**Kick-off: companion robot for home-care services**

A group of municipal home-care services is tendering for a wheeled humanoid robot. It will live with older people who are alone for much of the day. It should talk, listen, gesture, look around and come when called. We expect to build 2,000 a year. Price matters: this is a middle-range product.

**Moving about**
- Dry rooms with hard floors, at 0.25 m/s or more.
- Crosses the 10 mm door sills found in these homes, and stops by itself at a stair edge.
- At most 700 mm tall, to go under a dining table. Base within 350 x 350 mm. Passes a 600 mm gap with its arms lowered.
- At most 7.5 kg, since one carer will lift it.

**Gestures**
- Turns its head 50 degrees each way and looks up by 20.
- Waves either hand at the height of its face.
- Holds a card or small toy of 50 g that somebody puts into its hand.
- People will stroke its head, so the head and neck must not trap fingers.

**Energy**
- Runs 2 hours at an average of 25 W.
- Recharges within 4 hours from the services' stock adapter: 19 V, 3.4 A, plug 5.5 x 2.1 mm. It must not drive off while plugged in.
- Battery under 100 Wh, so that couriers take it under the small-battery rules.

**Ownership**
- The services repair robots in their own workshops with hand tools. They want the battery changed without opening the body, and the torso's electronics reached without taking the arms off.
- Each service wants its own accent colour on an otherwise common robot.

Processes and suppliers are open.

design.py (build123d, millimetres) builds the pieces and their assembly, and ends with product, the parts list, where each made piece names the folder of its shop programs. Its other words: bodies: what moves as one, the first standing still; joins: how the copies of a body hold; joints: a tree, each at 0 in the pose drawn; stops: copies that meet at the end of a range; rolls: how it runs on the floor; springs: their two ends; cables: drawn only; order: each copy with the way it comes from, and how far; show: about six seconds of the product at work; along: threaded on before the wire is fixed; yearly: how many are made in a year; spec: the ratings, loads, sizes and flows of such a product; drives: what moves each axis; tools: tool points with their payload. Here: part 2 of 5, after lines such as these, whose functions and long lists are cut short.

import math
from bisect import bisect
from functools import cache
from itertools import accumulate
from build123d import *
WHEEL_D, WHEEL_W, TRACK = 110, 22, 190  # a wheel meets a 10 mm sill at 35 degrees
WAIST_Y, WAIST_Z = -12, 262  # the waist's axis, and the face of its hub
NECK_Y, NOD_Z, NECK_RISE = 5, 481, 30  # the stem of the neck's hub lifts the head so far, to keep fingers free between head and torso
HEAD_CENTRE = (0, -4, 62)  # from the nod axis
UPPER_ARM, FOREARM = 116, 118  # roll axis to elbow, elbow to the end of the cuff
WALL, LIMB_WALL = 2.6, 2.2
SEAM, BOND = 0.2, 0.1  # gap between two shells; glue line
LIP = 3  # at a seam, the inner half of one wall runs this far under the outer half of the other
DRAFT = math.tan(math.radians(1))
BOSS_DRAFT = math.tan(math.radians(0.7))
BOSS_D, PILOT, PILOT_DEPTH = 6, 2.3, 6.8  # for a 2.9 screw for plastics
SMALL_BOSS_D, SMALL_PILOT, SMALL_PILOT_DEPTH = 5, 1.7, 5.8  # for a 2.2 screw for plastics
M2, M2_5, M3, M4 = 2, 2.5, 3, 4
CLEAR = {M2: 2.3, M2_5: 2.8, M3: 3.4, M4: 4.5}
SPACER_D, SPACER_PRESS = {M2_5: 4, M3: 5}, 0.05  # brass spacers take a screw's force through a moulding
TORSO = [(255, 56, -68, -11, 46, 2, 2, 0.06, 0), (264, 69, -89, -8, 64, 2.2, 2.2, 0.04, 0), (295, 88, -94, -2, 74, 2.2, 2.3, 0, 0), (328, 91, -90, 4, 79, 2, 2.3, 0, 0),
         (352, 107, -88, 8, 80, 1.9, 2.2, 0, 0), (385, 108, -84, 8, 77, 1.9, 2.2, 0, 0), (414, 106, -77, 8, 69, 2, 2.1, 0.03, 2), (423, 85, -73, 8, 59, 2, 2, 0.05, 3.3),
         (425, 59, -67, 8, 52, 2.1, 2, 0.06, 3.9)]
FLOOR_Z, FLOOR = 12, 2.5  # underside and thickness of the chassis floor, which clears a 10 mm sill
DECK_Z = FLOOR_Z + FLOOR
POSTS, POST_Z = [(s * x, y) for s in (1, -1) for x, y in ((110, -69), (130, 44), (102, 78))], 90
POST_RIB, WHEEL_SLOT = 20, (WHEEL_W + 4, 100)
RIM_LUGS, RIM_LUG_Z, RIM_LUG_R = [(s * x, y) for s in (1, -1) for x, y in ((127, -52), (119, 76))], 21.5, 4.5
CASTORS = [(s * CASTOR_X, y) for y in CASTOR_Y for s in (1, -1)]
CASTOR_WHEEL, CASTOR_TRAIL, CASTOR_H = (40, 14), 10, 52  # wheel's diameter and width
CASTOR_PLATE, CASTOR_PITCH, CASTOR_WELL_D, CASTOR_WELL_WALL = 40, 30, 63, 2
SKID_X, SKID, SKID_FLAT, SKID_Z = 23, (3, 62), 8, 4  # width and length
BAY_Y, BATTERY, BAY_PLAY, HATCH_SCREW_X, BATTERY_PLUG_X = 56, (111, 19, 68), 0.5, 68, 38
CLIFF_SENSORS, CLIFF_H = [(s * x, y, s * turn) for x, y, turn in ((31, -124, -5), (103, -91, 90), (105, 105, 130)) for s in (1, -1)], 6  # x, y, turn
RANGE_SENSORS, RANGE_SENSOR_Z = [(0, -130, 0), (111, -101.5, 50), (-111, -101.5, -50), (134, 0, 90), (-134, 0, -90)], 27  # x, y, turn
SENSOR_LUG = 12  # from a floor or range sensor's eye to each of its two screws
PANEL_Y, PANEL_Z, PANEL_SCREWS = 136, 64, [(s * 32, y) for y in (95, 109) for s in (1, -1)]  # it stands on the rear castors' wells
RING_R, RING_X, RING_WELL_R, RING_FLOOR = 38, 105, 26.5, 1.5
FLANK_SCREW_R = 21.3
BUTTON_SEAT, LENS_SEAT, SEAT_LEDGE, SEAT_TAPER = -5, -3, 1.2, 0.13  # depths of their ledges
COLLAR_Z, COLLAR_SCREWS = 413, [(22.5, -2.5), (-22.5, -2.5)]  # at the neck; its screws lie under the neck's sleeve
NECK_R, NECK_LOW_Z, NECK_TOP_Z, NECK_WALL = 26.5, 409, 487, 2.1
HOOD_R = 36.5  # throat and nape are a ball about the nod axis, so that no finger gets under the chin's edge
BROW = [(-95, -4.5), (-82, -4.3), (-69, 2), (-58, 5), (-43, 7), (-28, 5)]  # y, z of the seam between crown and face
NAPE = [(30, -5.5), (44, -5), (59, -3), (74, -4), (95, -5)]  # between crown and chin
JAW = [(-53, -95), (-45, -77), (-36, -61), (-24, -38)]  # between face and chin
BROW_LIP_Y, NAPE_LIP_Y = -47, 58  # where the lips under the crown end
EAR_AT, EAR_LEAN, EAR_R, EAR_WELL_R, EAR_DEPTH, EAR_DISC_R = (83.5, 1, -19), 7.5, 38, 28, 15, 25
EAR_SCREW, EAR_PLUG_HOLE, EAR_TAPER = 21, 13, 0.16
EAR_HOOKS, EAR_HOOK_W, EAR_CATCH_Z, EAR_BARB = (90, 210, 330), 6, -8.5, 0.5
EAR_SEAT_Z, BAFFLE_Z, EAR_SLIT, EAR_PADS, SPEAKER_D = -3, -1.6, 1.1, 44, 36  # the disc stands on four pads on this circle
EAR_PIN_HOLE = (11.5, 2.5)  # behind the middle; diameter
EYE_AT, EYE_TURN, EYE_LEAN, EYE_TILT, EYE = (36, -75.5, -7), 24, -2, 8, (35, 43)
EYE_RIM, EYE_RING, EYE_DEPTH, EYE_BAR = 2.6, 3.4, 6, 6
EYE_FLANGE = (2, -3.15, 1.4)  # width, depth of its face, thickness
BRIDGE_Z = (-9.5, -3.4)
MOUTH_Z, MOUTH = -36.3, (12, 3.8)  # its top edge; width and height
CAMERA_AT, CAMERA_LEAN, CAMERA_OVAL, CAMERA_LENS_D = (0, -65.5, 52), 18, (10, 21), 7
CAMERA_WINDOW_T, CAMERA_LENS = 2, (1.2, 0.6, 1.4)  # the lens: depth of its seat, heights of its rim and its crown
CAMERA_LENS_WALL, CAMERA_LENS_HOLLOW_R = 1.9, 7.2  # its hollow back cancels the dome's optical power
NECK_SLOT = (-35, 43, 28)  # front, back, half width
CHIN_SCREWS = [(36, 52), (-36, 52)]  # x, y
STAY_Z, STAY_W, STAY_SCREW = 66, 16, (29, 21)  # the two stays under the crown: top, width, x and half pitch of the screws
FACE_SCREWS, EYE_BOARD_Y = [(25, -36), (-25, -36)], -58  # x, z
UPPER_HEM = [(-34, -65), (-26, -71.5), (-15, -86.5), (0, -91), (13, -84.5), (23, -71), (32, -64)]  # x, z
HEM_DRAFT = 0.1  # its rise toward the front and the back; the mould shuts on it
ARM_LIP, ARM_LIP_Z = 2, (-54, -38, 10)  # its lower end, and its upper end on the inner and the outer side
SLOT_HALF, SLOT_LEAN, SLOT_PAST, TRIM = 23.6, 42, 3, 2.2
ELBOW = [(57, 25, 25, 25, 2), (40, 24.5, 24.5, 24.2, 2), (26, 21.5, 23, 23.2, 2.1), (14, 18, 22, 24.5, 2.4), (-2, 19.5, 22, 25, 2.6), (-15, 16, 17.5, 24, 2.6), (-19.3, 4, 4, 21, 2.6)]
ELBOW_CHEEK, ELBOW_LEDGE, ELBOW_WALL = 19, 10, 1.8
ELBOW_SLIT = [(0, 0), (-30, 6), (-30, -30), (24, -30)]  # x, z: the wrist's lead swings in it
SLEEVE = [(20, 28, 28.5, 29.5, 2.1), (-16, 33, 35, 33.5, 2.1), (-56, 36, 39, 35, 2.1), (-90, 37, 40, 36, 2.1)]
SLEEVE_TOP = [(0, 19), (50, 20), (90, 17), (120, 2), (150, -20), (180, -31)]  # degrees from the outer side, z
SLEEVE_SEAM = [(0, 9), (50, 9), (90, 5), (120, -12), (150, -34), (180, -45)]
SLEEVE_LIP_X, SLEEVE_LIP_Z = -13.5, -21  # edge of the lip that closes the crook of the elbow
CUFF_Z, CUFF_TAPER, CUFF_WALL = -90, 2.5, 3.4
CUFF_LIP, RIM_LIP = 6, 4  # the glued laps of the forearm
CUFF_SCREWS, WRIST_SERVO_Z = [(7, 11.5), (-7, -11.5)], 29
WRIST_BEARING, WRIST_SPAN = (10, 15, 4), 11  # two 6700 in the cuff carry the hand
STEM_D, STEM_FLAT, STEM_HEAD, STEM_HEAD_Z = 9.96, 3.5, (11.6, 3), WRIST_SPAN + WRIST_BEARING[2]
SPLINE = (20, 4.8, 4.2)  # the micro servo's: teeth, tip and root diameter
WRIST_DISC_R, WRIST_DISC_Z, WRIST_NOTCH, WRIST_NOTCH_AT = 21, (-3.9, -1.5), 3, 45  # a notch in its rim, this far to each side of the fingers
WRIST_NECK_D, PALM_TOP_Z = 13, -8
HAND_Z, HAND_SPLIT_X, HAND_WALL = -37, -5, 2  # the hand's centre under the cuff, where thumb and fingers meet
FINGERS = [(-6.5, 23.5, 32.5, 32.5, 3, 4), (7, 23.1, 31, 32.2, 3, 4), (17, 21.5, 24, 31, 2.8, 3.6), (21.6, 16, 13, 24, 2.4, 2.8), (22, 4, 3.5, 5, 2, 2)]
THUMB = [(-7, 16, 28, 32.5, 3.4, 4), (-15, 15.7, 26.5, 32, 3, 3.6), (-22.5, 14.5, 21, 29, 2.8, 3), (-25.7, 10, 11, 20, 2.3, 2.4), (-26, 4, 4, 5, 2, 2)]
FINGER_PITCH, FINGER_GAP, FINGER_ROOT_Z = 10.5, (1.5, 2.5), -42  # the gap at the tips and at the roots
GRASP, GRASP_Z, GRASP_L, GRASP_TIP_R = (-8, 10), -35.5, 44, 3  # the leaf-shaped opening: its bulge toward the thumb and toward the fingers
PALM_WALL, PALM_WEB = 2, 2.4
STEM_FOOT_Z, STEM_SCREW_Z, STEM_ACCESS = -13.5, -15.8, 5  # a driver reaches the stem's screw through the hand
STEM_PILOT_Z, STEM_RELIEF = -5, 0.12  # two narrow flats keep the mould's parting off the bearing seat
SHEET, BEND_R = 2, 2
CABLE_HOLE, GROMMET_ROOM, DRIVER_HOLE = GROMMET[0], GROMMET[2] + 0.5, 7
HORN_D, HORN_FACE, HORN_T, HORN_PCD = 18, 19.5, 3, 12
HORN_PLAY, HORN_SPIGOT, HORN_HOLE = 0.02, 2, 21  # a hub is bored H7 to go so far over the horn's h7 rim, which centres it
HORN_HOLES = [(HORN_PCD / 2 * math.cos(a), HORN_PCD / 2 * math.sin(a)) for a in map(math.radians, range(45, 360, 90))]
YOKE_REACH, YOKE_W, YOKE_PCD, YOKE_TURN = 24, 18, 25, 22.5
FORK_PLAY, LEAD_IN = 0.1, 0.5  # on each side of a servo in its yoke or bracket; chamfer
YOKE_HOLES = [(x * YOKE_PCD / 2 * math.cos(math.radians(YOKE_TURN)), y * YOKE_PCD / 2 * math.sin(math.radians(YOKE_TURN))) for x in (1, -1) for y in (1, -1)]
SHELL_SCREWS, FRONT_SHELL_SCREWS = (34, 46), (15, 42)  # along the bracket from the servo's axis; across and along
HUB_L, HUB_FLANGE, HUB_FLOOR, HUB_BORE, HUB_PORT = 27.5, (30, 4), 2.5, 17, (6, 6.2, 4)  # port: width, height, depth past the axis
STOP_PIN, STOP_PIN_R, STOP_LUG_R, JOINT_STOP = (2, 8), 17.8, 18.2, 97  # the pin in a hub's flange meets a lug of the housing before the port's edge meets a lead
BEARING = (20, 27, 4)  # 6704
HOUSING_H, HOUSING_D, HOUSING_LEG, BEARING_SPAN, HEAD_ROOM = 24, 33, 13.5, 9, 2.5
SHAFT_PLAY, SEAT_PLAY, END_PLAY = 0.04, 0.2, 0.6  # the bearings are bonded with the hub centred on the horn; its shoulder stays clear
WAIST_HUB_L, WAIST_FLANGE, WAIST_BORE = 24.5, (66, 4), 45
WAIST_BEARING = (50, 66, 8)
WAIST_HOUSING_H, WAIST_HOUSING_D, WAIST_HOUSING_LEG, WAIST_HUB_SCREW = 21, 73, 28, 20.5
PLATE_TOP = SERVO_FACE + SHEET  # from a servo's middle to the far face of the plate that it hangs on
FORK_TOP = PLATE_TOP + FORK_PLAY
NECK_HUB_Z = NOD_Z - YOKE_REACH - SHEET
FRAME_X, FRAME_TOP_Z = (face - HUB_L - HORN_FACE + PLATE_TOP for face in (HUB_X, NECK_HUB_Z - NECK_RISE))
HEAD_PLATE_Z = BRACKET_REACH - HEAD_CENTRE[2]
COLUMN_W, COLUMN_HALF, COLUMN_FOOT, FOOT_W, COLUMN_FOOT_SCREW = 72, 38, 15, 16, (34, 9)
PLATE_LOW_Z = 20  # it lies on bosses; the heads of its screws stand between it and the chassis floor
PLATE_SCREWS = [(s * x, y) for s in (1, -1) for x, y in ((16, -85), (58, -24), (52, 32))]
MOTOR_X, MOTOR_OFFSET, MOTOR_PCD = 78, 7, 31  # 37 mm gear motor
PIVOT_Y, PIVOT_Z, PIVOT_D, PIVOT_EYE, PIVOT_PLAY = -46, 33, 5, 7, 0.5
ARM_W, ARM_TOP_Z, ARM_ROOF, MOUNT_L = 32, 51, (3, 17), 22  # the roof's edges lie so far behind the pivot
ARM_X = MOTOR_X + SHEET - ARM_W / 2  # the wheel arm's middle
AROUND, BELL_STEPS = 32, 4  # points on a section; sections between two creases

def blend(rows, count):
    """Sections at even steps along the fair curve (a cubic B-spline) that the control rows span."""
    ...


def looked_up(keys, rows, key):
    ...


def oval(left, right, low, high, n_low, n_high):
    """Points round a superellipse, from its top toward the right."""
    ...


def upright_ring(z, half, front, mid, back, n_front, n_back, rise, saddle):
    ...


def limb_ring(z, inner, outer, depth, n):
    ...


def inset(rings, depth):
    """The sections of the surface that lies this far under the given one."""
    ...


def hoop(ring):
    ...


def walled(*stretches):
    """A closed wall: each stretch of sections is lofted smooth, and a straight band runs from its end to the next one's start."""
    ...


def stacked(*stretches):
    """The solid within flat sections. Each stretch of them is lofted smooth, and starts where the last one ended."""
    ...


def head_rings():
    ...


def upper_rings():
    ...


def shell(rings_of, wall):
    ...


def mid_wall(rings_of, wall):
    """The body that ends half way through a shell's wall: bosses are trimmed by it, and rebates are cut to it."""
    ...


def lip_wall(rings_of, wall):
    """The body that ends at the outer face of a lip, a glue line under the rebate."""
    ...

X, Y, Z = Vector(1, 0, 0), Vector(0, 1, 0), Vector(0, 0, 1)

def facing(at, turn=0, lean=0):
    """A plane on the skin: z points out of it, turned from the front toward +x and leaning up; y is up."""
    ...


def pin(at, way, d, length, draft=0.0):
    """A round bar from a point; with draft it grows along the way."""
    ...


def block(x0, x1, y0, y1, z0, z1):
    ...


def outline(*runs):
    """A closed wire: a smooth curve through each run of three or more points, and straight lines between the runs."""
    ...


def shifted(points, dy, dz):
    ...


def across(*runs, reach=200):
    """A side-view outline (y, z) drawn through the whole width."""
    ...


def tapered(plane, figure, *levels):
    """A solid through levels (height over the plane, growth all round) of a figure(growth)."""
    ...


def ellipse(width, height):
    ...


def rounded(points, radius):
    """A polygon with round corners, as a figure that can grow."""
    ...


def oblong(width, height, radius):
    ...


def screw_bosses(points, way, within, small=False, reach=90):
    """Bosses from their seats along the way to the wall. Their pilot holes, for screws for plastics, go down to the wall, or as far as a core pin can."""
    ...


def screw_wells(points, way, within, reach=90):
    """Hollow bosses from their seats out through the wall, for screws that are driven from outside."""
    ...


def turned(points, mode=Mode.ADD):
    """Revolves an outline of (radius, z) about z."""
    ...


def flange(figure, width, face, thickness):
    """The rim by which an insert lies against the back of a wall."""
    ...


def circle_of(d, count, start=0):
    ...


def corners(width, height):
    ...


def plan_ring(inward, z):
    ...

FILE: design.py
def make_collar():
    z, half, front, mid, back, n_front, n_back, rise, saddle = TORSO[-1]
    neck = (COLLAR_Z, NECK_R + 1, NECK_Y - NECK_R - 1, NECK_Y, NECK_Y + NECK_R + 1, 2, 2, 0, 0)
    rows = [(z - 0.6, half - 0.6, front + 1.3, mid, back - 1.1, n_front, n_back, rise, saddle), (z - 7, half - 6, front + 9, mid, back - 6, 2, 2, rise, 2.8),
            (COLLAR_Z, 42, -42, NECK_Y, 40, 2, 2, 0.02, 0.8), neck]
    top = [upright_ring(*row) for row in blend(rows, 8)]
    under = [[p - Z * WALL for p in ring] for ring in top]
    with BuildPart() as collar:
        add(walled(top, under[::-1]))
        for x, y in COLLAR_SCREWS:  # two feet, screwed down through the neck's opening
            foot = Plane((x, y, FRAME_TOP_Z), x_dir=(x, y - NECK_Y, 0))
            reach = NECK_R + 0.5 - math.hypot(x, y - NECK_Y)
            leg = [[(reach + lean, -4 - lean), (reach + 2 + lean, -4 - lean), (reach + 2 + lean, 4 + lean), (reach + lean, 4 + lean)] for lean in (-0.4, 0.4)]
            add(Solid.make_loft([Wire.make_polygon([foot.from_local_coords((*p, z)) for p in section]) for section, z in zip(leg, (0, COLLAR_Z - WALL / 2 - FRAME_TOP_Z))], ruled=True))
            add(foot * block(-3.5, reach + 1, -3.5, 3.5, 0, SHEET))
            add(pin(foot.origin, Z, CLEAR[M2_5], SHEET), mode=Mode.SUBTRACT)
    return collar.part


def make_neck():
    """The sleeve round the neck's yoke, with the hood that fills the chin's opening; z = 0 is the face of the hub."""
    low, axis, top = (z - NECK_HUB_Z for z in (NECK_LOW_Z, NOD_Z, NECK_TOP_Z))

    def section(z, wall):
        r = NECK_R - wall + BOSS_DRAFT * z
        reach = max(math.sqrt(max((HOOD_R - wall) ** 2 - min(z - axis, 0) ** 2, 0)) + BOSS_DRAFT * z, r)
        return limb_ring(z, r, r, reach, 2 + 0.04 * (reach - r))

    def body(wall, foot, root, head):
        hood = [section(root + (axis - root) * k / 6, wall) for k in range(7)]
        return stacked(*[[section(foot, wall), hood[0]]] * (foot < root), hood, [hood[-1], section(head, wall)])

    with BuildPart() as neck:
        add(body(0, low, 0.8, top))
        add(body(NECK_WALL, SHEET, SHEET, top + 1), mode=Mode.SUBTRACT)
        add(pin((0, 0, 0), -Z, 2 * (NECK_R - NECK_WALL - 0.5), 1 - low, BOSS_DRAFT), mode=Mode.SUBTRACT)
        with BuildSketch():
            Circle(GROMMET_ROOM / 2)
            with Locations(*YOKE_HOLES):
                Circle((SPACER_D[M2_5] - SPACER_PRESS) / 2)
        extrude(amount=SHEET, mode=Mode.SUBTRACT)
        with BuildSketch(Plane.YZ):  # lets a driver reach the horn screws
            with Locations((0, top - 6)):
                Trapezoid(19, 18, 85, rotation=180)
        extrude(amount=NECK_R + 1, both=True, mode=Mode.SUBTRACT)
    return neck.part


# ================================================================ head shells
def ear_plane(side):
    return facing((side * EAR_AT[0], *EAR_AT[1:]), side * 90, -EAR_LEAN)


def eye_plane(side):
    return Plane(facing((side * EYE_AT[0], *EYE_AT[1:]), side * EYE_TURN, EYE_LEAN).location * Rot(0, 0, -side * EYE_TILT))


def camera_plane():
    return facing(CAMERA_AT, 0, CAMERA_LEAN)


def ear_opening(side):
    plane = ear_plane(side)
    return pin(plane.offset(-12).origin, plane.z_dir, 2 * (EAR_R - 12 * EAR_TAPER), 55, EAR_TAPER)


@cache
def head_shell():
    with BuildPart() as head:
        add(shell(head_rings, WALL))
        add([ear_opening(1), ear_opening(-1)], mode=Mode.SUBTRACT)
        add([tapered(eye_plane(s), ellipse(*EYE), (-10, BOND + 0.2), (10, BOND - 0.2)) for s in (1, -1)], mode=Mode.SUBTRACT)
    return head.part


def bridge_cutter(gap):
    low, high = BRIDGE_Z
    return Solid.make_loft([Wire.make_polygon([(-EYE_AT[0], y, low - gap - g), (EYE_AT[0], y, low - gap - g), (EYE_AT[0], y, high + gap + g), (-EYE_AT[0], y, high + gap + g)])
                            for y, g in ((-70, -0.2), (-90, 0.2))], ruled=True)


def seam_lip(seam, front, back, gap):
    """The strip over a seam of the head that the lip under the crown lies in."""
    return across(shifted(seam, 0, -1), shifted(seam, 0, LIP + gap)[::-1]) & block(-100, 100, front - gap, back + gap, -20, 20)


def stay_screws(side):
    x, half = STAY_SCREW
    return [(side * x, s * half - HEAD_CENTRE[1]) for s in (1, -1)]


def make_crown():
    within = mid_wall(head_rings, WALL)
    with BuildPart() as crown:
        add(head_shell())
        add(across(shifted(BROW, 0, SEAM / 2), shifted(NAPE, 0, SEAM / 2), [(95, 110), (-95, 110)]), mode=Mode.INTERSECT)
        add(bridge_cutter(BOND), mode=Mode.SUBTRACT)
        add([seam_lip(BROW, -92, BROW_LIP_Y, SEAM) & within, seam_lip(NAPE, NAPE_LIP_Y, 92, SEAM) & within], mode=Mode.SUBTRACT)
        figure = oblong(*CAMERA_OVAL, 4.5)
        add(tapered(camera_plane(), figure, (-2.2, 2.6), (10, 11)) & within)
        add(tapered(camera_plane(), figure, (-6, BOND), (0, BOND), (12, 6.5)), mode=Mode.SUBTRACT)
        screw_bosses([(x, y, STAY_Z) for x, y in stay_screws(1) + stay_screws(-1)], Z, within, small=True)
    return crown.part


def make_face():
    under_lip, (width, height) = lip_wall(head_rings, WALL), MOUTH

    def mouth(g):
        return Face(Wire([Edge.make_ellipse(width / 2 + g, height + g, start_angle=180, end_angle=360), Edge.make_line((width / 2 + g, 0), (-width / 2 - g, 0))])).moved(Pos(0, g))

    with BuildPart() as face:
        add(head_shell())
        add(across(shifted(BROW, 0, -SEAM / 2), [(-15, -15)], shifted(JAW, -SEAM / 2, 0)[::-1], [(-95, -95)]) + (seam_lip(BROW, -92, BROW_LIP_Y, 0) & under_lip), mode=Mode.INTERSECT)
        add(bridge_cutter(BOND) - lip_wall(head_rings, WALL + BOND), mode=Mode.SUBTRACT)  # the bridge lies on a ledge
        add(tapered(facing((0, -70, MOUTH_Z)), mouth, (0, 0), (15, 0.25)), mode=Mode.SUBTRACT)
        screw_bosses([(x, EYE_BOARD_Y, z) for x, z in FACE_SCREWS], -Y, mid_wall(head_rings, WALL), small=True)
    return face.part


def make_chin():
    front, back, half = NECK_SLOT
    with BuildPart() as chin:
        add(shell(head_rings, WALL))
        add(across(shifted(JAW, SEAM / 2, 0), [(-15, -15)], shifted(NAPE, 0, -SEAM / 2), [(95, -95)]) + (seam_lip(NAPE, NAPE_LIP_Y, 92, 0) & lip_wall(head_rings, WALL)), mode=Mode.INTERSECT)
        add([ear_opening(1), ear_opening(-1)], mode=Mode.SUBTRACT)
        relief = lambda g: Face.make_rect(2 * (EAR_AT[0] - 0.6 + g), 12 + 2 * g)  # frees the mould behind the ears
        add(tapered(Plane((0, EAR_AT[1] + EAR_R - 5.95, 0)), relief, (EAR_AT[2] - 1, 0), (0, 0.3)), mode=Mode.SUBTRACT)
        add(tapered(Plane((0, (front + back) / 2, 0)), oblong(2 * half, back - front, half - 1), (-90, 1.3), (-65, -0.7)), mode=Mode.SUBTRACT)
        screw_wells([(x, y, HEAD_PLATE_Z) for x, y in CHIN_SCREWS], -Z, mid_wall(head_rings, WALL))
    return chin.part


def make_eye_bridge():
    with BuildPart() as bridge:
        add(head_shell())
        add(bridge_cutter(0) - mid_wall(head_rings, WALL), mode=Mode.INTERSECT)
    return bridge.part


def eye_bar(gap):
    """It carries the bridge across the light ring; the nose is toward -x."""
    return tapered(Plane((-EYE[0] / 2, 0, 0)), lambda g: Face.make_rect(20, EYE_BAR + 2 * g), (0.2 + 3 * gap, gap), (-EYE_DEPTH - 10 * gap, gap + 0.1))


def make_eye_bezel():
    figure, (_, face, thickness) = ellipse(*EYE), EYE_FLANGE
    with BuildPart() as bezel:
        add(tapered(Plane.XY, figure, (1.2, -0.8), (0.4, -0.02), (face - thickness / 2, 0.05), (-EYE_DEPTH, -0.1)))
        flange(figure, *EYE_FLANGE)
        bar = eye_bar(0) - tapered(Plane.XY, figure, (1, -EYE_RIM - EYE_RING + 0.1), (-EYE_DEPTH - 1, -EYE_RIM - EYE_RING))
        add(tapered(Plane.XY, figure, (1.3, -EYE_RIM + 0.6), (0.4, -EYE_RIM), (-EYE_DEPTH + 1.5, -EYE_RIM - 0.1)) - bar, mode=Mode.SUBTRACT)
        add(tapered(Plane.XY, figure, (0.3, -EYE_RIM - 1.2), (-EYE_DEPTH - 1, -EYE_RIM - 1.3)) - bar, mode=Mode.SUBTRACT)
    return bezel.part


def make_eye_ring():
    figure, inner = ellipse(*EYE), -EYE_RIM - EYE_RING
    with BuildPart() as ring:
        add(tapered(Plane.XY, figure, (0, -EYE_RIM - BOND), (-EYE_DEPTH + 1.5, -EYE_RIM - BOND - 0.1)))
        add(tapered(Plane.XY, figure, (0.1, -EYE_RIM - 0.8), (-1.2, inner), (-3.3, inner - 0.05)), mode=Mode.SUBTRACT)
        add(tapered(Plane.XY, figure, (0, inner - 1.2), (-EYE_DEPTH, inner - 1.3)), mode=Mode.SUBTRACT)
        add(eye_bar(2 * BOND), mode=Mode.SUBTRACT)
    return ring.part


def make_eye_lens():
    edge = -EYE_RIM - EYE_RING - BOND
    with BuildPart() as lens:
        add(tapered(Plane.XY, ellipse(*EYE), (1, edge + 0.04), (-3.3, edge - 0.05)))
        with Locations((0, 0, -70)):
            Sphere(70, rotation=(90, 0, 0), mode=Mode.INTERSECT)
    return lens.part


def make_camera_window():
    with BuildPart() as window:
        add(tapered(Plane.XY, oblong(*CAMERA_OVAL, 4.5), (0, 0), (-CAMERA_WINDOW_T, -DRAFT * CAMERA_WINDOW_T)))
        add(pin((0, 0, 0), -Z, CAMERA_LENS_D, CAMERA_WINDOW_T, -SEAT_TAPER), mode=Mode.SUBTRACT)
    return window.part


def make_camera_lens():
    """A domed cover in the window's tapered seat."""
    r, (seat, rim, crown) = (CAMERA_LENS_D - BOND) / 2, CAMERA_LENS
    with BuildPart() as lens:
        with BuildLine(Plane.XZ) as section:
            TangentArc((0, crown), (r - DRAFT * rim, rim), tangent=(1, 0))
            Polyline((r - DRAFT * rim, rim), (r, 0), (r - SEAT_TAPER * seat, -seat), (0, -seat), (0, crown))
        revolve(Face(section.wire()), Axis.Z)
        with Locations((0, 0, crown - CAMERA_LENS_WALL - CAMERA_LENS_HOLLOW_R)):
            Sphere(CAMERA_LENS_HOLLOW_R, mode=Mode.SUBTRACT)
    return lens.part


def hook_strip(gap, way):
    """The width of a hook of the ear's light ring; it narrows downward, or upward."""
    return tapered(Plane((EAR_WELL_R, 0, 0)), lambda g: Face.make_rect(6, EAR_HOOK_W + 2 * gap + 2 * g), (EAR_SEAT_Z + 0.5, 0), (EAR_CATCH_Z - 3, -0.15 * way))


def make_ear_ring():
    r, floor = EAR_R - BOND, -EAR_DEPTH
    with BuildPart() as ear:
        turned([(EAR_PLUG_HOLE / 2, floor), (EAR_WELL_R + 1.2, floor), (EAR_WELL_R + 2, -0.8), (r - 2.9, -1.4), (r - 2.7, -6), (r - 6 * EAR_TAPER, -6), (r, 0), (r - 0.06, 1.2), (r - 1.2, 1.7), (EAR_WELL_R + 1.2, 1.9), (EAR_WELL_R, 1),
                (EAR_WELL_R - 0.1, EAR_SEAT_Z), (EAR_WELL_R - 1.2, EAR_SEAT_Z), (EAR_WELL_R - 1.4, floor + 2), (EAR_PLUG_HOLE / 2, floor + 2)])
        with Locations((EAR_SCREW, 0, floor + 2), (-EAR_SCREW, 0, floor + 2)):
            Hole(CLEAR[M2_5] / 2, 3)
        window = tapered(Plane((EAR_WELL_R + 0.5, 0, 0)), lambda g: Face.make_rect(5 + 2 * g, EAR_HOOK_W + 1.4 + 2 * g), (floor - 1, 0.4), (EAR_CATCH_Z, 0))
        way = hook_strip(0.3, 1) & pin((0, 0, floor), Z, 2 * EAR_WELL_R - 0.66, EAR_DEPTH - 2, DRAFT)
        add([cut.rotate(Axis.Z, turn) for turn in EAR_HOOKS for cut in (window, way)], mode=Mode.SUBTRACT)  # the light ring's hooks pass the seat and catch here
    return ear.part


def make_ear_light():
    """The light ring is also the speaker's baffle: the cone's front sounds through the slit round the disc, and its back into the head."""
    r, inner, cone, catch = EAR_WELL_R - 0.45, EAR_DISC_R + EAR_SLIT, SPEAKER_D / 2, EAR_CATCH_Z
    with BuildPart() as skirt:
        leg, barb = r + 0.18, r + 0.25 + EAR_BARB
        turned([(r - 1.2, EAR_SEAT_Z + 0.4), (r + 0.08, EAR_SEAT_Z + 0.4), (leg, catch + 0.1), (barb, catch - 0.3), (barb - 0.03, catch - 0.7), (leg - 0.1, catch - 2.2), (leg - 0.8, catch - 2.2)])
    with BuildPart() as light:
        turned([(cone - 2.4, EAR_SEAT_Z), (cone + BOND, EAR_SEAT_Z), (cone + 0.2, EAR_SEAT_Z - 1.2), (cone + 1.3, EAR_SEAT_Z - 1.2), (cone + 1.4, EAR_SEAT_Z), (r + 0.05, EAR_SEAT_Z), (r, -0.4), (inner, -0.4),
                (inner - 0.05, BAFFLE_Z), (cone - 2.4, BAFFLE_Z)])
        add([(skirt.part & hook_strip(0, 1)).rotate(Axis.Z, turn) for turn in EAR_HOOKS])  # their 35 degree ramps draw the ring onto its seat, and let a blade prise it out
        with Locations(*circle_of(EAR_PADS, 4, 45)):
            Hole(1.2)
    return light.part


def make_ear_disc():
    behind, d = EAR_PIN_HOLE
    with BuildPart() as disc:
        turned([(0, 2), (12, 1.8), (EAR_DISC_R - 1, 1.1), (EAR_DISC_R, 0.5), (EAR_DISC_R, BAFFLE_Z + EAR_SLIT), (12, 0), (0, 0.2)])
        for x, y in circle_of(EAR_PADS, 4, 45):  # pads with pegs, glued into the baffle
            add([pin((x, y, BAFFLE_Z), Z, 3.4, 2, DRAFT), pin((x, y, EAR_SEAT_Z), Z, 2, 2)])
        with Locations((behind, 0, 3)):
            Hole(d / 2)
    return disc.part


# ================================================================ arm shells
def slot_cutter(grow):
    """The opening in the upper arm that the shoulder drum shows through."""
    figure = Face(Wire.make_polygon([(-SLOT_PAST - grow - 2.2, 0), (-SLOT_PAST - grow, -SLOT_HALF - grow), (60, -SLOT_HALF - grow), (60, SLOT_HALF + grow), (-SLOT_PAST - grow, SLOT_HALF + grow)]))
    figure = figure.fillet_2d(10 + grow, [v for v in figure.vertices() if v.X < 0 and abs(v.Y) > 1])
    return Solid.extrude(figure.moved(Pos(0, 0, -60)), Z * 120).rotate(Axis.Y, -90 - SLOT_LEAN)


def arm_lip(gap):
    """The strip in front of the seam that the rear half's lip lies in. It ends square, short of the shoulder's opening."""
    low, inner, outer = ARM_LIP_Z
    return block(-44, 0, -ARM_LIP - gap, 1, low - gap, inner + gap) + block(0, 44, -ARM_LIP - gap, 1, low - gap, outer + gap)


@cache
def upper_half(side):
    """The front (-1) or rear (1) half of the left upper arm's skin, down to its hem. The rear one has the lip."""
    hem = [outline([(x, y, z + HEM_DRAFT * abs(y)) for x, z in UPPER_HEM], [(45, y, UPPER_HEM[-1][1] + HEM_DRAFT * abs(y)), (45, y, 40)], [(-45, y, 40), (-45, y, UPPER_HEM[0][1] + HEM_DRAFT * abs(y))])
           for y in (side * SEAM / 4, side * 40)]
    region = Solid.make_loft(hem, ruled=True)
    if side > 0:
        region += arm_lip(0) & lip_wall(upper_rings, LIMB_WALL)
    else:
        region -= arm_lip(SEAM) & mid_wall(upper_rings, LIMB_WALL)
    with BuildPart() as half:
        add(shell(upper_rings, LIMB_WALL))
        add(region, mode=Mode.INTERSECT)
    return half.part


@cache
def make_left_arm_front():
    across_arm, along = FRONT_SHELL_SCREWS
    with BuildPart() as half:
        add(upper_half(-1))
        add(slot_cutter(TRIM + BOND), mode=Mode.SUBTRACT)
        screw_bosses([(s * across_arm, -FORK_TOP, -along) for s in (1, -1)], -Y, mid_wall(upper_rings, LIMB_WALL), small=True)
    return half.part


@cache
def make_left_arm_rear():
    with BuildPart() as half:
        add(upper_half(1))
        add(slot_cutter(TRIM + BOND), mode=Mode.SUBTRACT)
        screw_wells([(0, FORK_TOP, -along) for along in SHELL_SCREWS], Y, mid_wall(upper_rings, LIMB_WALL))
    return half.part


def make_right_arm_front():
    with BuildPart() as half:
        add(make_left_arm_front().mirror(Plane.YZ))
    return half.part


def make_right_arm_rear():
    with BuildPart() as half:
        add(make_left_arm_rear().mirror(Plane.YZ))
    return half.part


@cache
def make_shoulder_trim_a():
    """Half of the bead round the shoulder's opening: in front on the left arm, behind on the right."""
    with BuildPart() as trim:
        add(walled(inset(upper_rings(), -0.4), inset(upper_rings(), LIMB_WALL)[::-1]))
        add(slot_cutter(TRIM) & block(-60, 60, -60, -SEAM / 4, -60, 60), mode=Mode.INTERSECT)
        add(slot_cutter(0), mode=Mode.SUBTRACT)
    return trim.part


def make_shoulder_trim_b():
    with BuildPart() as trim:
        add(make_shoulder_trim_a().mirror(Plane.XZ))
    return trim.part


DRUM = [(-23, 29, 18.5), (-15, 31, 25), (0, 31, 25.5), (15, 31, 25), (23, 29, 18.5)]  # control sections: y, reach toward the torso, radius
DRUM_LEAN = 30  # it leaves its mould this far from upright
DRUM_NECK = (42, 48)  # width and height of the neck that joins it to the cap
DRUM_HOLES = [(SPACER_D[M2_5] + 0.1, y, z) for y, z in YOKE_HOLES]  # drilled in its web, for the cap's spacers: d, y, z


@cache
def drum_moulding():
    """The hood over the roll servo. Its z is the way out of the mould."""
    def body(wall, past):
        rows = blend(DRUM, 7)
        rings = [[Vector(x, y + math.copysign(past, y) * (abs(y) == DRUM[-1][0]), z) for z, x in oval(r - wall, r - wall, reach - wall, r - wall, 3, 2)] for y, reach, r in rows]
        neck = Solid.extrude(Plane.YZ.offset(-8) * ellipse(*DRUM_NECK)(-wall), -X * 25) - block(-60, 0, -40, 40, -40, 5)
        return Solid.make_loft([hoop(ring) for ring in rings]) + neck

    web = -YOKE_REACH
    with BuildPart() as hood:
        add(body(0, 0))
        add(body(LIMB_WALL, 0.3), mode=Mode.SUBTRACT)
        add(body(LIMB_WALL / 2, -0.3) & block(-60, web, -40, 40, -40, 40))
        add(block(-60, web - SHEET, -40, 40, -40, 40), mode=Mode.SUBTRACT)
        add([block(-60, 60, -40, 40, -40, -YOKE_W / 2), block(-21, 60, -40, 40, -40, 1).rotate(Axis.Y, -DRUM_LEAN)], mode=Mode.SUBTRACT)
        drafted = Face(Wire.make_polygon([(-60, s * (DRUM[-1][0] - 0.05 - BOSS_DRAFT * z), z) for s, z in ((1, -3), (1, 45), (-1, 45), (-1, -3))]))
        add(Solid.extrude(drafted, X * 120).rotate(Axis.Y, -DRUM_LEAN) + block(-60, 0, -20, 20, -40, 20), mode=Mode.INTERSECT)
        with BuildSketch(Plane.YZ.offset(web + 1)):  # clears the yoke's grommet
            Circle(GROMMET_ROOM / 2)
            Trapezoid(GROMMET_ROOM + 1.2, 12, 87, align=(Align.CENTER, Align.MAX))
        extrude(amount=-SHEET - 2, mode=Mode.SUBTRACT)
    return hood.part.rotate(Axis.Y, DRUM_LEAN)


def make_shoulder_drum():
    with BuildPart() as drum:
        add(drum_moulding())
        add([pin((1 - YOKE_REACH, y, z), -X, d, 4).rotate(Axis.Y, DRUM_LEAN) for d, y, z in DRUM_HOLES], mode=Mode.SUBTRACT)
    return drum.part


def make_shoulder_cap():
    """It hides the flank's screws; z = 0 is the face of the hub."""
    r = RING_WELL_R - 1
    with BuildPart() as cap:
        turned([(GROMMET_ROOM / 2, 0), (r - 1.6, 0), (r - 1.5, -2.2), (r, -2.2), (r - 0.1, SHEET - 0.8), (r - 0.9, SHEET), (GROMMET_ROOM / 2, SHEET)])
        with Locations(*[(x, y, SHEET) for x, y in YOKE_HOLES]):
            Hole((SPACER_D[M2_5] - SPACER_PRESS) / 2)
    return cap.part


@cache
def make_elbow_cover_a():
    """Half of the cover over the elbow servo: in front on the left arm, behind on the right."""
    rows = blend(ELBOW, 14)
    rings = [limb_ring(*row) for row in rows]

    def body(wall):
        sections = [[Vector(p.X, p.Y, ring[0].Z + wall - 0.02 * p.Y * (i > 0)) if i in (0, len(rings) - 1) else p for p in shrunk]
                    for i, (ring, shrunk) in enumerate(zip(rings, inset(rings, wall)))]
        cheek = across([(-ELBOW_CHEEK + wall, -40), (-ELBOW_CHEEK + wall, ELBOW_LEDGE + wall)], [(-40, ELBOW_LEDGE + wall + 1.5), (-40, -40)])
        return Solid.make_loft([hoop(ring) for ring in sections]) - cheek

    with BuildPart() as cover:
        add(body(0))
        add(body(ELBOW_WALL), mode=Mode.SUBTRACT)
        add(across([(-SEAM / 4, -40), (-SEAM / 4, ELBOW[0][0] - 1)], [(-40, ELBOW[0][0] - 1.8), (-40, -40)]), mode=Mode.INTERSECT)
        add(pin((0, -10, 0), -Y, HORN_D + 1, 20), mode=Mode.SUBTRACT)
        add(Solid.extrude(Face(Wire.make_polygon([(x, -1.6, z) for x, z in ELBOW_SLIT])), Y * 3), mode=Mode.SUBTRACT)
        screw_wells([(0, -FORK_TOP, along) for along in SHELL_SCREWS], -Y, body(ELBOW_WALL / 2))
    return cover.part


def make_elbow_cover_b():
    with BuildPart() as cover:
        add(make_elbow_cover_a().mirror(Plane.XZ))
    return cover.part


def sleeve_rings(top, bottom, inward, count):
    """Sections of the forearm between two edges, each a z for every point round it."""
    rows = blend(SLEEVE, 30)[::-1]
    heights = [row[0] for row in rows]

    def point(k, z):
        _, inner, outer, depth, n = looked_up(heights, rows, z)
        return limb_ring(z, inner - inward, outer - inward, depth - inward, n)[k]

    return [[point(k, a + (b - a) * i / (count - 1)) for k, (a, b) in enumerate(zip(top, bottom))] for i in range(count)]

def sleeve_edge(table, up=0.0):
    fine = blend([(-table[1][0], table[1][1]), *table, (360 - table[-2][0], table[-2][1])], 90)
    turns = [abs((360 * k / AROUND - 90 + 180) % 360 - 180) for k in range(AROUND)]
    return [looked_up([row[0] for row in fine], fine, turn)[1] + up for turn in turns]


def sleeve_lap(up, inward):
    """One edge of the lap between sleeve and rim."""
    return sleeve_rings(sleeve_edge(SLEEVE_SEAM, up), [CUFF_Z] * AROUND, inward, 2)[:1]


def make_forearm():
    seam, top, low, lip = sleeve_edge(SLEEVE_SEAM), sleeve_edge(SLEEVE_SEAM, RIM_LIP), [CUFF_Z] * AROUND, LIMB_WALL / 2
    with BuildPart() as sleeve:
        add(walled(sleeve_rings(seam, low, 0, 6), sleeve_rings(top, low, LIMB_WALL, 6)[::-1], sleeve_lap(RIM_LIP, lip), sleeve_lap(0, lip)))
    return sleeve.part


def make_forearm_rim():
    top, low, lap = sleeve_edge(SLEEVE_TOP), sleeve_edge(SLEEVE_SEAM, BOND / 2), sleeve_edge(SLEEVE_SEAM, RIM_LIP + SEAM)
    crest, edge = sleeve_rings(top, low, 0.6, 2)[0], sleeve_rings(top, low, LIMB_WALL + 0.8, 2)[0]
    rebate = [sleeve_lap(up, LIMB_WALL / 2 - BOND) for up in (BOND / 2, RIM_LIP + SEAM)]

    def lip(down, back):
        reach = [max(SLEEVE_LIP_X - p.X, 0) for p in edge]
        return [Vector(p.X + r, p.Y, max(p.Z - 0.5 - min(r, 4), SLEEVE_LIP_Z) - down) + Vector(p.X, p.Y).normalized() * back for p, r in zip(edge, reach)]

    with BuildPart() as rim:
        add(walled([crest], sleeve_rings([z - 1 for z in top], low, -0.4, 3), *rebate, sleeve_rings([z - 4 for z in top], lap, LIMB_WALL, 2)[::-1], [lip(2.4, 0.3)], [lip(0, 0)]))
    return rim.part


def make_cuff():
    """z = 0 is its end face. Its boss takes a bearing from each side."""
    _, inner, outer, depth, n = SLEEVE[-1]
    top, seat, width = CUFF_Z + FOREARM, (WRIST_BEARING[1] + SEAT_PLAY) / 2, WRIST_BEARING[2]
    bore = [(seat + 0.3, 0), (seat + BOSS_DRAFT * width, LEAD_IN), (seat, width), (seat - 1, width), (seat - 1.1, STEM_HEAD_Z / 2 - 0.5)]

    def ring(z, inward):
        return hoop(limb_ring(z, inner - inward, outer - inward, depth - inward, n))

    with BuildPart() as cuff:
        add(Solid.make_loft([ring(z, inward) for z, inward in ((0, CUFF_TAPER + 3), (1, CUFF_TAPER + 1), (3.5, CUFF_TAPER - 0.3), (top, -0.3))], ruled=True))
        add(Solid.make_loft([ring(top - 1, LIMB_WALL + BOND), ring(top + CUFF_LIP, LIMB_WALL + BOND + 0.25)], ruled=True))
        add(Solid.make_loft([ring(z, inward) for z, inward in ((3, CUFF_TAPER + CUFF_WALL + 0.4), (top - 4, CUFF_WALL + 0.3), (top + CUFF_LIP + 1, CUFF_WALL + 0.12))], ruled=True), mode=Mode.SUBTRACT)
        add(pin((0, 0, STEM_HEAD_Z), -Z, 2 * seat + 3.6, STEM_HEAD_Z - 2, DRAFT))
        turned([(0, 0), *bore, *[(r, STEM_HEAD_Z - z) for r, z in bore[::-1]], (0, STEM_HEAD_Z)], Mode.SUBTRACT)
        screw_wells([(*at, WRIST_SERVO_Z) for at in CUFF_SCREWS], -Z, block(-30, 30, -30, 30, 1, 40))
    return cuff.part


def hand_rings(rows, wall):
    """Sections of the dome of the fingers or the thumb, this far under its skin."""
    start, depth = rows[0][0], abs(rows[-1][0] - rows[0][0])
    return [[Vector(x - wall * (x - start) / depth, y, HAND_Z + z) for y, z in oval(half - wall, half - wall, down - wall, up - wall, *fullness)] for x, half, down, up, *fullness in blend(rows, 10)]


def through_hand(figure, grow, lean, z=GRASP_Z):
    """A figure drawn through the hand's width, drafted from the middle."""
    half = FINGERS[0][1] + 1
    return tapered(Plane((HAND_SPLIT_X, 0, z), x_dir=X, z_dir=-Y), figure, (-half, grow + lean * DRAFT * half), (0, grow), (half, grow + lean * DRAFT * half))


def leaf(grow):
    face = Face(Wire([Edge.make_three_point_arc((0, GRASP_L / 2), (bulge, 0), (0, -GRASP_L / 2)) for bulge in GRASP]))
    wire = face.fillet_2d(GRASP_TIP_R, face.vertices()).outer_wire()
    return Face(wire.offset_2d(grow) if grow else wire)


def make_fingers():
    """Four curled fingers; their tips are glued to the palm's web."""
    neck, (tip, root), start, end = WRIST_NECK_D / 2 + BOND, FINGER_GAP, FINGERS[0][0], FINGERS[-1][0] + 1
    with BuildPart() as fingers:
        add(stacked(hand_rings(FINGERS, 0)))
        add(stacked(hand_rings(FINGERS, HAND_WALL)), mode=Mode.SUBTRACT)
        add([through_hand(leaf, PALM_WALL + BOND, -1), through_hand(lambda g: Face.make_rect(8 + 2 * g, 80).moved(Pos(PALM_WEB / 2 - 4, 0)), BOND, -1)], mode=Mode.SUBTRACT)
        with BuildSketch():  # for the wrist disc's neck
            Circle(neck)
            Polygon((0, -neck), (0, neck), (-STEM_D, neck + 0.2), (-STEM_D, -neck - 0.2), align=None)
        extrude(amount=-16, mode=Mode.SUBTRACT)
        with BuildSketch(Plane.XY.offset(HAND_Z)):  # lets a driver reach the stem's screw
            Circle(STEM_ACCESS / 2)
            Polygon((0, -STEM_ACCESS / 2), (0, STEM_ACCESS / 2), (-STEM_D, STEM_ACCESS / 2 + 0.5), (-STEM_D, -STEM_ACCESS / 2 - 0.5), align=None)
        extrude(amount=-40, mode=Mode.SUBTRACT)
        add([tapered(Plane((0, k * FINGER_PITCH, FINGER_ROOT_Z - 20), x_dir=Y, z_dir=X), oblong(root, 40, 1), (start, (tip - root) / 2), (end, 0)) for k in (-1, 0, 1)], mode=Mode.SUBTRACT)
    return fingers.part


def make_thumb():
    with BuildPart() as thumb:
        add(stacked(hand_rings(THUMB, 0)))
        add([stacked(hand_rings(THUMB, HAND_WALL)), through_hand(leaf, PALM_WALL + BOND, -1)], mode=Mode.SUBTRACT)
    return thumb.part


@cache
def palm_moulding():
    """The dark lining round the grasp, with the web between thumb and fingers, and the socket for the wrist stem."""
    thumb, fingers, web = hand_rings(THUMB, 0.3)[::-1], hand_rings(FINGERS, 0.3), 2 * FINGERS[0][2]
    with BuildPart() as palm:
        add([through_hand(leaf, PALM_WALL, -1), through_hand(lambda g: Face.make_rect(PALM_WEB + 2 * g, web + 2 * g), 0, -1, PALM_TOP_Z - 0.5 - web / 2)])
        add(stacked(thumb, [thumb[-1], fingers[0]], fingers), mode=Mode.INTERSECT)
        add(tapered(Plane((0, 0, STEM_FOOT_Z), x_dir=X, z_dir=-Y), oblong(WRIST_NECK_D + 0.8, 2 * (PALM_TOP_Z - STEM_FOOT_Z), 0.8), (-7, -0.3), (0, 0), (7, -0.3)))
        add(through_hand(leaf, 0, 1), mode=Mode.SUBTRACT)
    return palm.part


def stem_radius(z):
    """Under its bearings the stem tapers."""
    return STEM_D / 2 + BOSS_DRAFT * z


# Radius and z of the stem's socket with the screw's hole, which a slide forms from above, and of the way for the driver, which a slide forms from below
PALM_SOCKET = [(1.25, STEM_SCREW_Z), (1.3, STEM_FOOT_Z), *[(stem_radius(z) + SHAFT_PLAY, z) for z in (STEM_FOOT_Z, 22)]]
PALM_WAY = [(STEM_ACCESS / 2 + 0.6, -90), (STEM_ACCESS / 2 - 0.2, STEM_SCREW_Z)]


def stem_key(gap):
    """What the flat takes off the stem's peg. It sets the hand's angle and carries its torque."""
    return tapered(Plane((STEM_FLAT + gap + 2, 0, 0)), lambda g: Face.make_rect(4 + 2 * g, STEM_D + 2), (STEM_FOOT_Z, 0), (PALM_TOP_Z + 0.5, -0.1))


def make_palm():
    with BuildPart() as bore:
        turned([(0, PALM_WAY[0][1]), *PALM_WAY, *PALM_SOCKET, (0, PALM_SOCKET[-1][1])])
        add(stem_key(SHAFT_PLAY), mode=Mode.SUBTRACT)
    with BuildPart() as palm:
        add(palm_moulding())
        add(bore.part, mode=Mode.SUBTRACT)
    return palm.part


def make_wrist_disc():
    """It is glued into the hand. Its neck lengthens the stem's socket, and its collar leads a push on the hand into the lower bearing."""
    (low, top), neck, collar = WRIST_DISC_Z, WRIST_NECK_D / 2, STEM_D / 2 + 1
    with BuildPart() as disc:
        turned([*[(stem_radius(z) + SHAFT_PLAY, z) for z in (PALM_TOP_Z, -BOND)], (collar, -BOND), (collar + 0.5, top), (WRIST_DISC_R - 0.5, top), (WRIST_DISC_R, low), (neck, low), (neck - 0.07, PALM_TOP_Z)])
        add([pin((WRIST_DISC_R, 0, low), Z, WRIST_NOTCH, top - low, 2 * DRAFT).rotate(Axis.Z, s * WRIST_NOTCH_AT) for s in (1, -1)], mode=Mode.SUBTRACT)
    return disc.part


def spline(play):
    teeth, tip, root = SPLINE
    return Face(Wire.make_polygon([p for pair in zip(circle_of(tip + play, teeth), circle_of(root + play, teeth, 180 / teeth)) for p in pair]))


def make_wrist_stem():
    """It hangs by its head in the cuff's two bearings, and the hand is screwed to its foot. The servo's spline slides in the head, and gives only the torque."""
    r, head, top, foot = STEM_D / 2, STEM_HEAD[0] / 2, STEM_HEAD_Z + STEM_HEAD[1], STEM_FOOT_Z
    with BuildPart() as stem:
        turned([(2, top), (head - 0.05, top), (head, STEM_HEAD_Z), (r, STEM_HEAD_Z), (r, 0), (stem_radius(foot + LEAD_IN), foot + LEAD_IN), (stem_radius(foot) - LEAD_IN, foot),
                (SMALL_PILOT / 2 + 0.1, foot), (SMALL_PILOT / 2, STEM_PILOT_Z), (1.75, STEM_PILOT_Z)])
        add(Solid.extrude(spline(0.04).moved(Pos(0, 0, top)), -Z * (STEM_HEAD[1] + 0.5)), mode=Mode.SUBTRACT)
        add(pin((0, 0, top - 0.6), Z, SPLINE[2] - 0.1, 0.6, 1), mode=Mode.SUBTRACT)
        add(stem_key(0), mode=Mode.SUBTRACT)
        add([block(-r, r, *sorted((s * (r - STEM_RELIEF), s * head)), foot, STEM_HEAD_Z) for s in (1, -1)], mode=Mode.SUBTRACT)
    return stem.part


# ================================================================ mouldings inside
def sensor_frame(x, y, turn, z):
    return Pos(x, y, z) * Rot(0, 0, turn)


def castor_screws(x, y):
    return [(x + dx, y + dy) for dx, dy in corners(CASTOR_PITCH, CASTOR_PITCH)]


def sensor_screws(sensors, z):
    return [(sensor_frame(*sensor, z) * Pos(s * SENSOR_LUG, 0, 0)).position for sensor in sensors for s in (1, -1)]


FOOT_SCREWS = [(sx * COLUMN_FOOT_SCREW[0], WAIST_Y + sy * (COLUMN_HALF + COLUMN_FOOT_SCREW[1])) for sx in (1, -1) for sy in (1, -1)]
MOUNT_Y = PIVOT_Y - PIVOT_EYE + MOUNT_L / 2
MOUNT_SCREWS = {side: [(side * ARM_X, MOUNT_Y + dy) for dy in (6, -6)] for side in (1, -1)}
HATCH_SCREWS = [(s * HATCH_SCREW_X, BAY_Y) for s in (1, -1)]
CLIFF_SCREWS, RANGE_SCREWS = sensor_screws(CLIFF_SENSORS, DECK_Z + CLIFF_H), sensor_screws(RANGE_SENSORS, RANGE_SENSOR_Z)
BATTERY_PAD = (36, 18, 4.5)
BAY_ROOF_Z = DECK_Z + BATTERY[2] + BATTERY_PAD[2] * 2 / 3  # the foam is squeezed by a third
BAY_DRAFT = 0.9
WELL_NOOK, WELL_NOOK_X = (34, 20), 53
HATCH = (2 * HATCH_SCREW_X + 14, BATTERY[1] + 4)  # its opening in the floor


def arcs(ring):
    """A closed chain of arcs through a section's points."""
    return Wire([Edge.make_three_point_arc(ring[k - 2], ring[k - 1], ring[k]) for k in range(0, AROUND, 2)])


def make_chassis():
    bay, bay_plane = oblong(BATTERY[0] + 2 * BAY_PLAY, BATTERY[1] + 2 * BAY_PLAY, 1), Plane((0, BAY_Y, 0))
    above_floor = block(-150, 150, -150, 150, FLOOR_Z + 1, 100)
    nook, nooks = oblong(*WELL_NOOK, 0.8), [Plane((s * WELL_NOOK_X, BAY_Y + BATTERY[1] / 2 + BAY_PLAY + FLOOR + BAY_DRAFT + WELL_NOOK[1] / 2, 0)) for s in (1, -1)]
    with BuildPart() as chassis:
        add(Solid.make_loft([arcs(plan_ring(inward, z)) for inward, z in ((8, FLOOR_Z), (5.6, DECK_Z), (4.7, RIM_LUG_Z))], ruled=True))
        add(Solid.make_loft([arcs(plan_ring(inward, z)) for inward, z in ((8.4, DECK_Z), (7, RIM_LUG_Z + 1))], ruled=True), mode=Mode.SUBTRACT)
        with BuildSketch(Plane.XY.offset(FLOOR_Z - 1)):
            with Locations((TRACK / 2, 0), (-TRACK / 2, 0)):
                RectangleRounded(*WHEEL_SLOT, 3)
            with Locations(*[sensor_frame(*s, 0) for s in CLIFF_SENSORS]):
                RectangleRounded(11, 6, 1)
            with Locations((0, BAY_Y)):
                RectangleRounded(*HATCH, 4)
        extrude(amount=FLOOR + 2, mode=Mode.SUBTRACT)
        screw_bosses([(x, y, RIM_LUG_Z) for x, y in RIM_LUGS] + [(x, y, PLATE_LOW_Z) for x, y in PLATE_SCREWS], -Z, above_floor)
        screw_bosses(CLIFF_SCREWS + RANGE_SCREWS, -Z, above_floor, small=True)
        ribs = [(x, y, math.copysign(POST_RIB, x)) for x, y in POSTS]
        add([Solid.make_loft([Wire.make_polygon([(x, y - w, z), (x - run * share, y - w, z), (x - run * share, y + w, z), (x, y + w, z)]) for z, w, share in ((DECK_Z - 1, 1.2, 1), (POST_Z - 25, 0.6, 0.3))], ruled=True)
             for x, y, run in ribs])
        screw_wells([(x, y, POST_Z) for x, y in POSTS], -Z, above_floor)
        add(tapered(bay_plane, bay, (DECK_Z, FLOOR + BAY_DRAFT), (BAY_ROOF_Z + FLOOR, FLOOR)))
        # Each castor swivels in a well with four bosses on its roof. A rectangular nook joins each rear well to the bay, whose wall it shares.
        add([tapered(plane, nook, (DECK_Z, CASTOR_WELL_WALL + 0.4), (CASTOR_H + FLOOR, CASTOR_WELL_WALL)) for plane in nooks])
        add(tapered(bay_plane, bay, (FLOOR_Z, BAY_DRAFT), (BAY_ROOF_Z, 0)), mode=Mode.SUBTRACT)
        add([pin((*at, CASTOR_H + FLOOR), -Z, CASTOR_WELL_D + 2 * CASTOR_WELL_WALL, CASTOR_H + 1 - FLOOR_Z, BOSS_DRAFT) for at in CASTORS])
        add([pin((*at, CASTOR_H), -Z, CASTOR_WELL_D, CASTOR_H, BOSS_DRAFT) for at in CASTORS], mode=Mode.SUBTRACT)
        add([tapered(plane, nook, (FLOOR_Z, 0.4), (CASTOR_H, 0)) for plane in nooks], mode=Mode.SUBTRACT)
        add([pin((*at, CASTOR_H + 10), -Z, BOSS_D, 9, BOSS_DRAFT) for castor in CASTORS for at in castor_screws(*castor)])
        add([pin((*at, CASTOR_H), Z, PILOT + 0.1, 8.5, -BOSS_DRAFT) for castor in CASTORS for at in castor_screws(*castor)], mode=Mode.SUBTRACT)
        add([Solid.make_loft([Wire.make_rect(*size, Plane((math.copysign(SKID_X, x), y, z))) for size, z in ((SKID, FLOOR_Z), ((SKID[0] - 0.4, SKID_FLAT), SKID_Z))], ruled=True) for x, y in CASTORS])
        screw_bosses([(x, y, PANEL_Z) for x, y in PANEL_SCREWS], -Z, block(-50, 50, 0, 150, CASTOR_H + 1, 100))
        with BuildSketch(Plane.XY.offset(BAY_ROOF_Z - 1)):  # for the battery's plugs
            with Locations((BATTERY_PLUG_X, BAY_Y)):
                SlotOverall(28, 14)
        extrude(amount=FLOOR + 2, mode=Mode.SUBTRACT)
    return chassis.part


def make_battery_hatch():
    """It lies flush in the floor, and its screws are sunk; z = 0 is its underside."""
    seats = [(s * HATCH_SCREW_X, 0, PLATE_LOW_Z - FLOOR_Z) for s in (1, -1)]
    with BuildPart() as hatch:
        with BuildSketch():
            RectangleRounded(HATCH[0] - 2 * SEAM, HATCH[1] - 2 * SEAM, 4)
        extrude(amount=FLOOR, taper=5)
        screw_wells(seats, -Z, block(-100, 100, -20, 20, 1, 20))
    return hatch.part


TYRE_T, TYRE_STRETCH = 5, 0.7  # on its rim the tyre grows 0.6 in radius, which the spring takes up
TREAD, TREAD_COUNT = (4, 2), 32  # width and depth of the grooves that catch a sill's edge
SHAFT_D, SHAFT_FLAT, SHAFT_L, SHAFT_FLAT_L = 6, 5.5, 21, 12  # 6 mm D shaft
SHAFT_END = MOTOR_X + SHAFT_L - TRACK / 2
WHEEL_HUB_D, WHEEL_HUB_W, WHEEL_HUB_PCD, WHEEL_WEB = 25.4, 9.5, 19.05, 2.5  # set-screw mounting hub
WHEEL_SCREWS = circle_of(WHEEL_HUB_PCD, 3)


def make_wheel():
    r, half, end, pilot = WHEEL_D / 2 - TYRE_T, WHEEL_W / 2, SHAFT_END, WHEEL_HUB_D / 2 + 0.1
    with BuildPart() as wheel:
        turned([(3.5, end + WHEEL_WEB), (r - 2.4, end + WHEEL_WEB), (r - 2.2, half), (r - 0.15, half), (r + 0.15, -half + 1.5), (r + 1.5, -half + 1.5), (r + 1.5, -half), (r - 2, -half), (r - 2.3, end),
                (pilot + 1.8, end), (pilot + 1.6, end - 5), (pilot + 0.1, end - 5), (pilot, end), (3.5, end)])
        with BuildSketch(Plane.XY.offset(end + 0.1)):
            with PolarLocations((r + pilot) / 2, 6):
                Rectangle(r - pilot - 2, 1.5)
        extrude(amount=-4.6, taper=1)
        with Locations(*[(x, y, end + WHEEL_WEB) for x, y in WHEEL_SCREWS]):
            Hole(CLEAR[M3] / 2)
    return wheel.part


def make_tyre():
    r, half = WHEEL_D / 2, WHEEL_W / 2
    bore = r - TYRE_T - TYRE_STRETCH
    with BuildPart() as tyre:
        turned([(bore + 0.15, -half + 1.5), (r - 1.2, -half + 1.5), (r - 0.1, -half + 3), (r, 0), (r - 0.1, half - 1.5), (r - 1.2, half), (bore - 0.15, half)])
        with PolarLocations(r, TREAD_COUNT, 180 / TREAD_COUNT):
            Box(2 * TREAD[1], TREAD[0], WHEEL_W + 2, mode=Mode.SUBTRACT)
    return tyre.part


def bearing_housing(bearing, height, diameter, leg, screw, span=0, head_room=0):
    """A ring on four legs, between which the cables pass. It has a seat for one bearing, or one from each side for a spaced pair."""
    _, seat, width = bearing
    low, top, leg_d, bore, land = height - width - max(span, 2), height - head_room, CLEAR[screw] + 3.6, (seat + SEAT_PLAY) / 2, seat / 2 - 1.1
    with BuildPart() as housing:
        turned([(0, low), (diameter / 2 - DRAFT * (top - low), low), *[(diameter / 2, top)] * (head_room > 0), (diameter / 2 - DRAFT * head_room, height), (0, height)])
        for x, y in corners(2 * leg, 2 * leg):
            with BuildSketch(Plane.XY.offset(top)):
                SlotCenterPoint((x * 0.88, y * 0.88), (x, y), leg_d + 0.9)
            extrude(amount=low + 1 - top, taper=1)
            add(pin((x, y, 0), Z, leg_d, top - 1, BOSS_DRAFT))
            add(pin((x, y, top), -Z, CLEAR[screw], top, BOSS_DRAFT), mode=Mode.SUBTRACT)
        under = [(bore + 0.3, -1), (bore + 0.3, low), (bore, low + LEAD_IN), (bore, low + width), (land, low + width)] if span else [(land, -1)]
        turned([(0, -1), *under, (land, height - width), (bore, height - width), (bore, height - LEAD_IN), (bore + 0.3, height), (0, height)], Mode.SUBTRACT)
    return housing.part


def make_joint_housing():
    """The cables come in from +y. Two lugs stop the hub's pin, and two ears take the flank's screws."""
    inner, side, low = HUB_FLANGE[0] / 2 + 0.5, STOP_PIN[0] / 2, HOUSING_H - 7
    with BuildPart() as housing:
        add(bearing_housing(BEARING, HOUSING_H, HOUSING_D, HOUSING_LEG, M2_5, BEARING_SPAN, HEAD_ROOM))
        for s in (1, -1):
            lug = rounded([(inner, s * side), (STOP_LUG_R - 0.1, s * side), (STOP_LUG_R - 1.2, s * 6.4), (inner - 1.2, s * 6.4)][::s], 0.5)
            add(tapered(Plane.XY, lug, (low, -0.06), (HOUSING_H - HEAD_ROOM, 0.04), (HOUSING_H + 4.4, -0.08)).rotate(Axis.Z, 90 + s * JOINT_STOP))
            with BuildSketch(Plane.XY.offset(HOUSING_H)):
                with Locations((0, s * (FLANK_SCREW_R - 2))):
                    SlotCenterToCenter(4, SMALL_BOSS_D, rotation=90)
            extrude(amount=low - HOUSING_H, taper=1)
            add(pin((0, s * FLANK_SCREW_R, HOUSING_H), -Z, SMALL_PILOT + 0.1, SMALL_PILOT_DEPTH, -BOSS_DRAFT), mode=Mode.SUBTRACT)
    return housing.part


def make_waist_housing():
    return bearing_housing(WAIST_BEARING, WAIST_HOUSING_H, WAIST_HOUSING_D, WAIST_HOUSING_LEG, M3)


# ================================================================ turned pieces
def hub_outside(nose, bearing, housing_h, span, length, flange):
    """Radius and z, from the spigot to the flange; z = 0 is the face on the servo's horn."""
    r, seat_end = bearing[0] / 2, housing_h + PLATE_TOP - HORN_FACE
    start, shoulder = seat_end - span - bearing[2] - END_PLAY / 2, seat_end + END_PLAY
    lead = [(BEARING[0] / 2 - 0.4, -HORN_SPIGOT), (BEARING[0] / 2 - 0.1, 0.3 - HORN_SPIGOT)] + ([(BEARING[0] / 2 - 0.1, nose), (r - 0.6, nose), (r - 0.1, nose + LEAD_IN)] if nose else [])
    seat = [(r - 0.1, start - LEAD_IN), (r - SHAFT_PLAY / 2, start), (r - SHAFT_PLAY / 2, shoulder), (r + 1, shoulder), (r + 1, length - flange[1])]
    return lead + seat + [(flange[0] / 2 - 0.3, length - flange[1]), (flange[0] / 2, length - flange[1] + 0.3), (flange[0] / 2, length)]


HUB_RECESS = [(0, 0), (HORN_D / 2, 0), (HORN_D / 2, -HORN_SPIGOT)]
HUB_OUTSIDE = hub_outside(0, BEARING, HOUSING_H, BEARING_SPAN, HUB_L, HUB_FLANGE)
HUB_INSIDE = [(HUB_BORE / 2 + 0.5, HUB_L), (HUB_BORE / 2, HUB_L - 0.5), (HUB_BORE / 2, HUB_FLOOR)]
FLANGE_HOLES, STOP_PIN_Z = circle_of(YOKE_PCD, 8, YOKE_TURN), HUB_L - HUB_FLANGE[1] / 2  # a yoke takes four of the holes, in steps of 45 degrees
WAIST_NOSE, WAIST_SHELF = 6, 8
WAIST_OUTSIDE = hub_outside(WAIST_NOSE, WAIST_BEARING, WAIST_HOUSING_H, 0, WAIST_HUB_L, WAIST_FLANGE)
WAIST_INSIDE = [(WAIST_BORE / 2 + 0.5, WAIST_HUB_L), (WAIST_BORE / 2, WAIST_HUB_L - 0.5), (WAIST_BORE / 2, WAIST_SHELF), (HUB_BORE / 2, WAIST_SHELF), (HUB_BORE / 2, HUB_FLOOR)]
WAIST_HOLES = corners(2 * WAIST_HUB_SCREW, 2 * WAIST_HUB_SCREW)


def joint_hub(rise):
    """With a rise, a stem on the flange carries a second one, which takes the yoke."""
    face, (flange_d, thick), r = HUB_L + rise, HUB_FLANGE, BEARING[0] / 2 + 1
    stem = [(r, HUB_L), (r, face - thick), (flange_d / 2, face - thick), (flange_d / 2, face)] * (rise > 0)
    with BuildPart() as hub:
        turned([*HUB_RECESS, *HUB_OUTSIDE, *stem, *[(x, z + rise * (z > HUB_FLOOR)) for x, z in HUB_INSIDE], (0, HUB_FLOOR)])
        add([pin((x, y, -1), Z, CLEAR[M2], HUB_FLOOR + 2) for x, y in HORN_HOLES], mode=Mode.SUBTRACT)
        add([pin((x, y, face), -Z, M2_5, HUB_FLANGE[1]) for x, y in FLANGE_HOLES], mode=Mode.SUBTRACT)
        add(pin((0, 0, STOP_PIN_Z), Y, STOP_PIN[0], HUB_FLANGE[0]), mode=Mode.SUBTRACT)
        width, height, past = HUB_PORT  # open over 225 degrees: between the stops, its edges stay clear of the cables
        add(block(-20, 20, -past, 20, height - width / 2, height + width / 2), mode=Mode.SUBTRACT)
    return hub.part


def make_joint_hub():
    return joint_hub(0)


def make_neck_hub():
    return joint_hub(NECK_RISE)
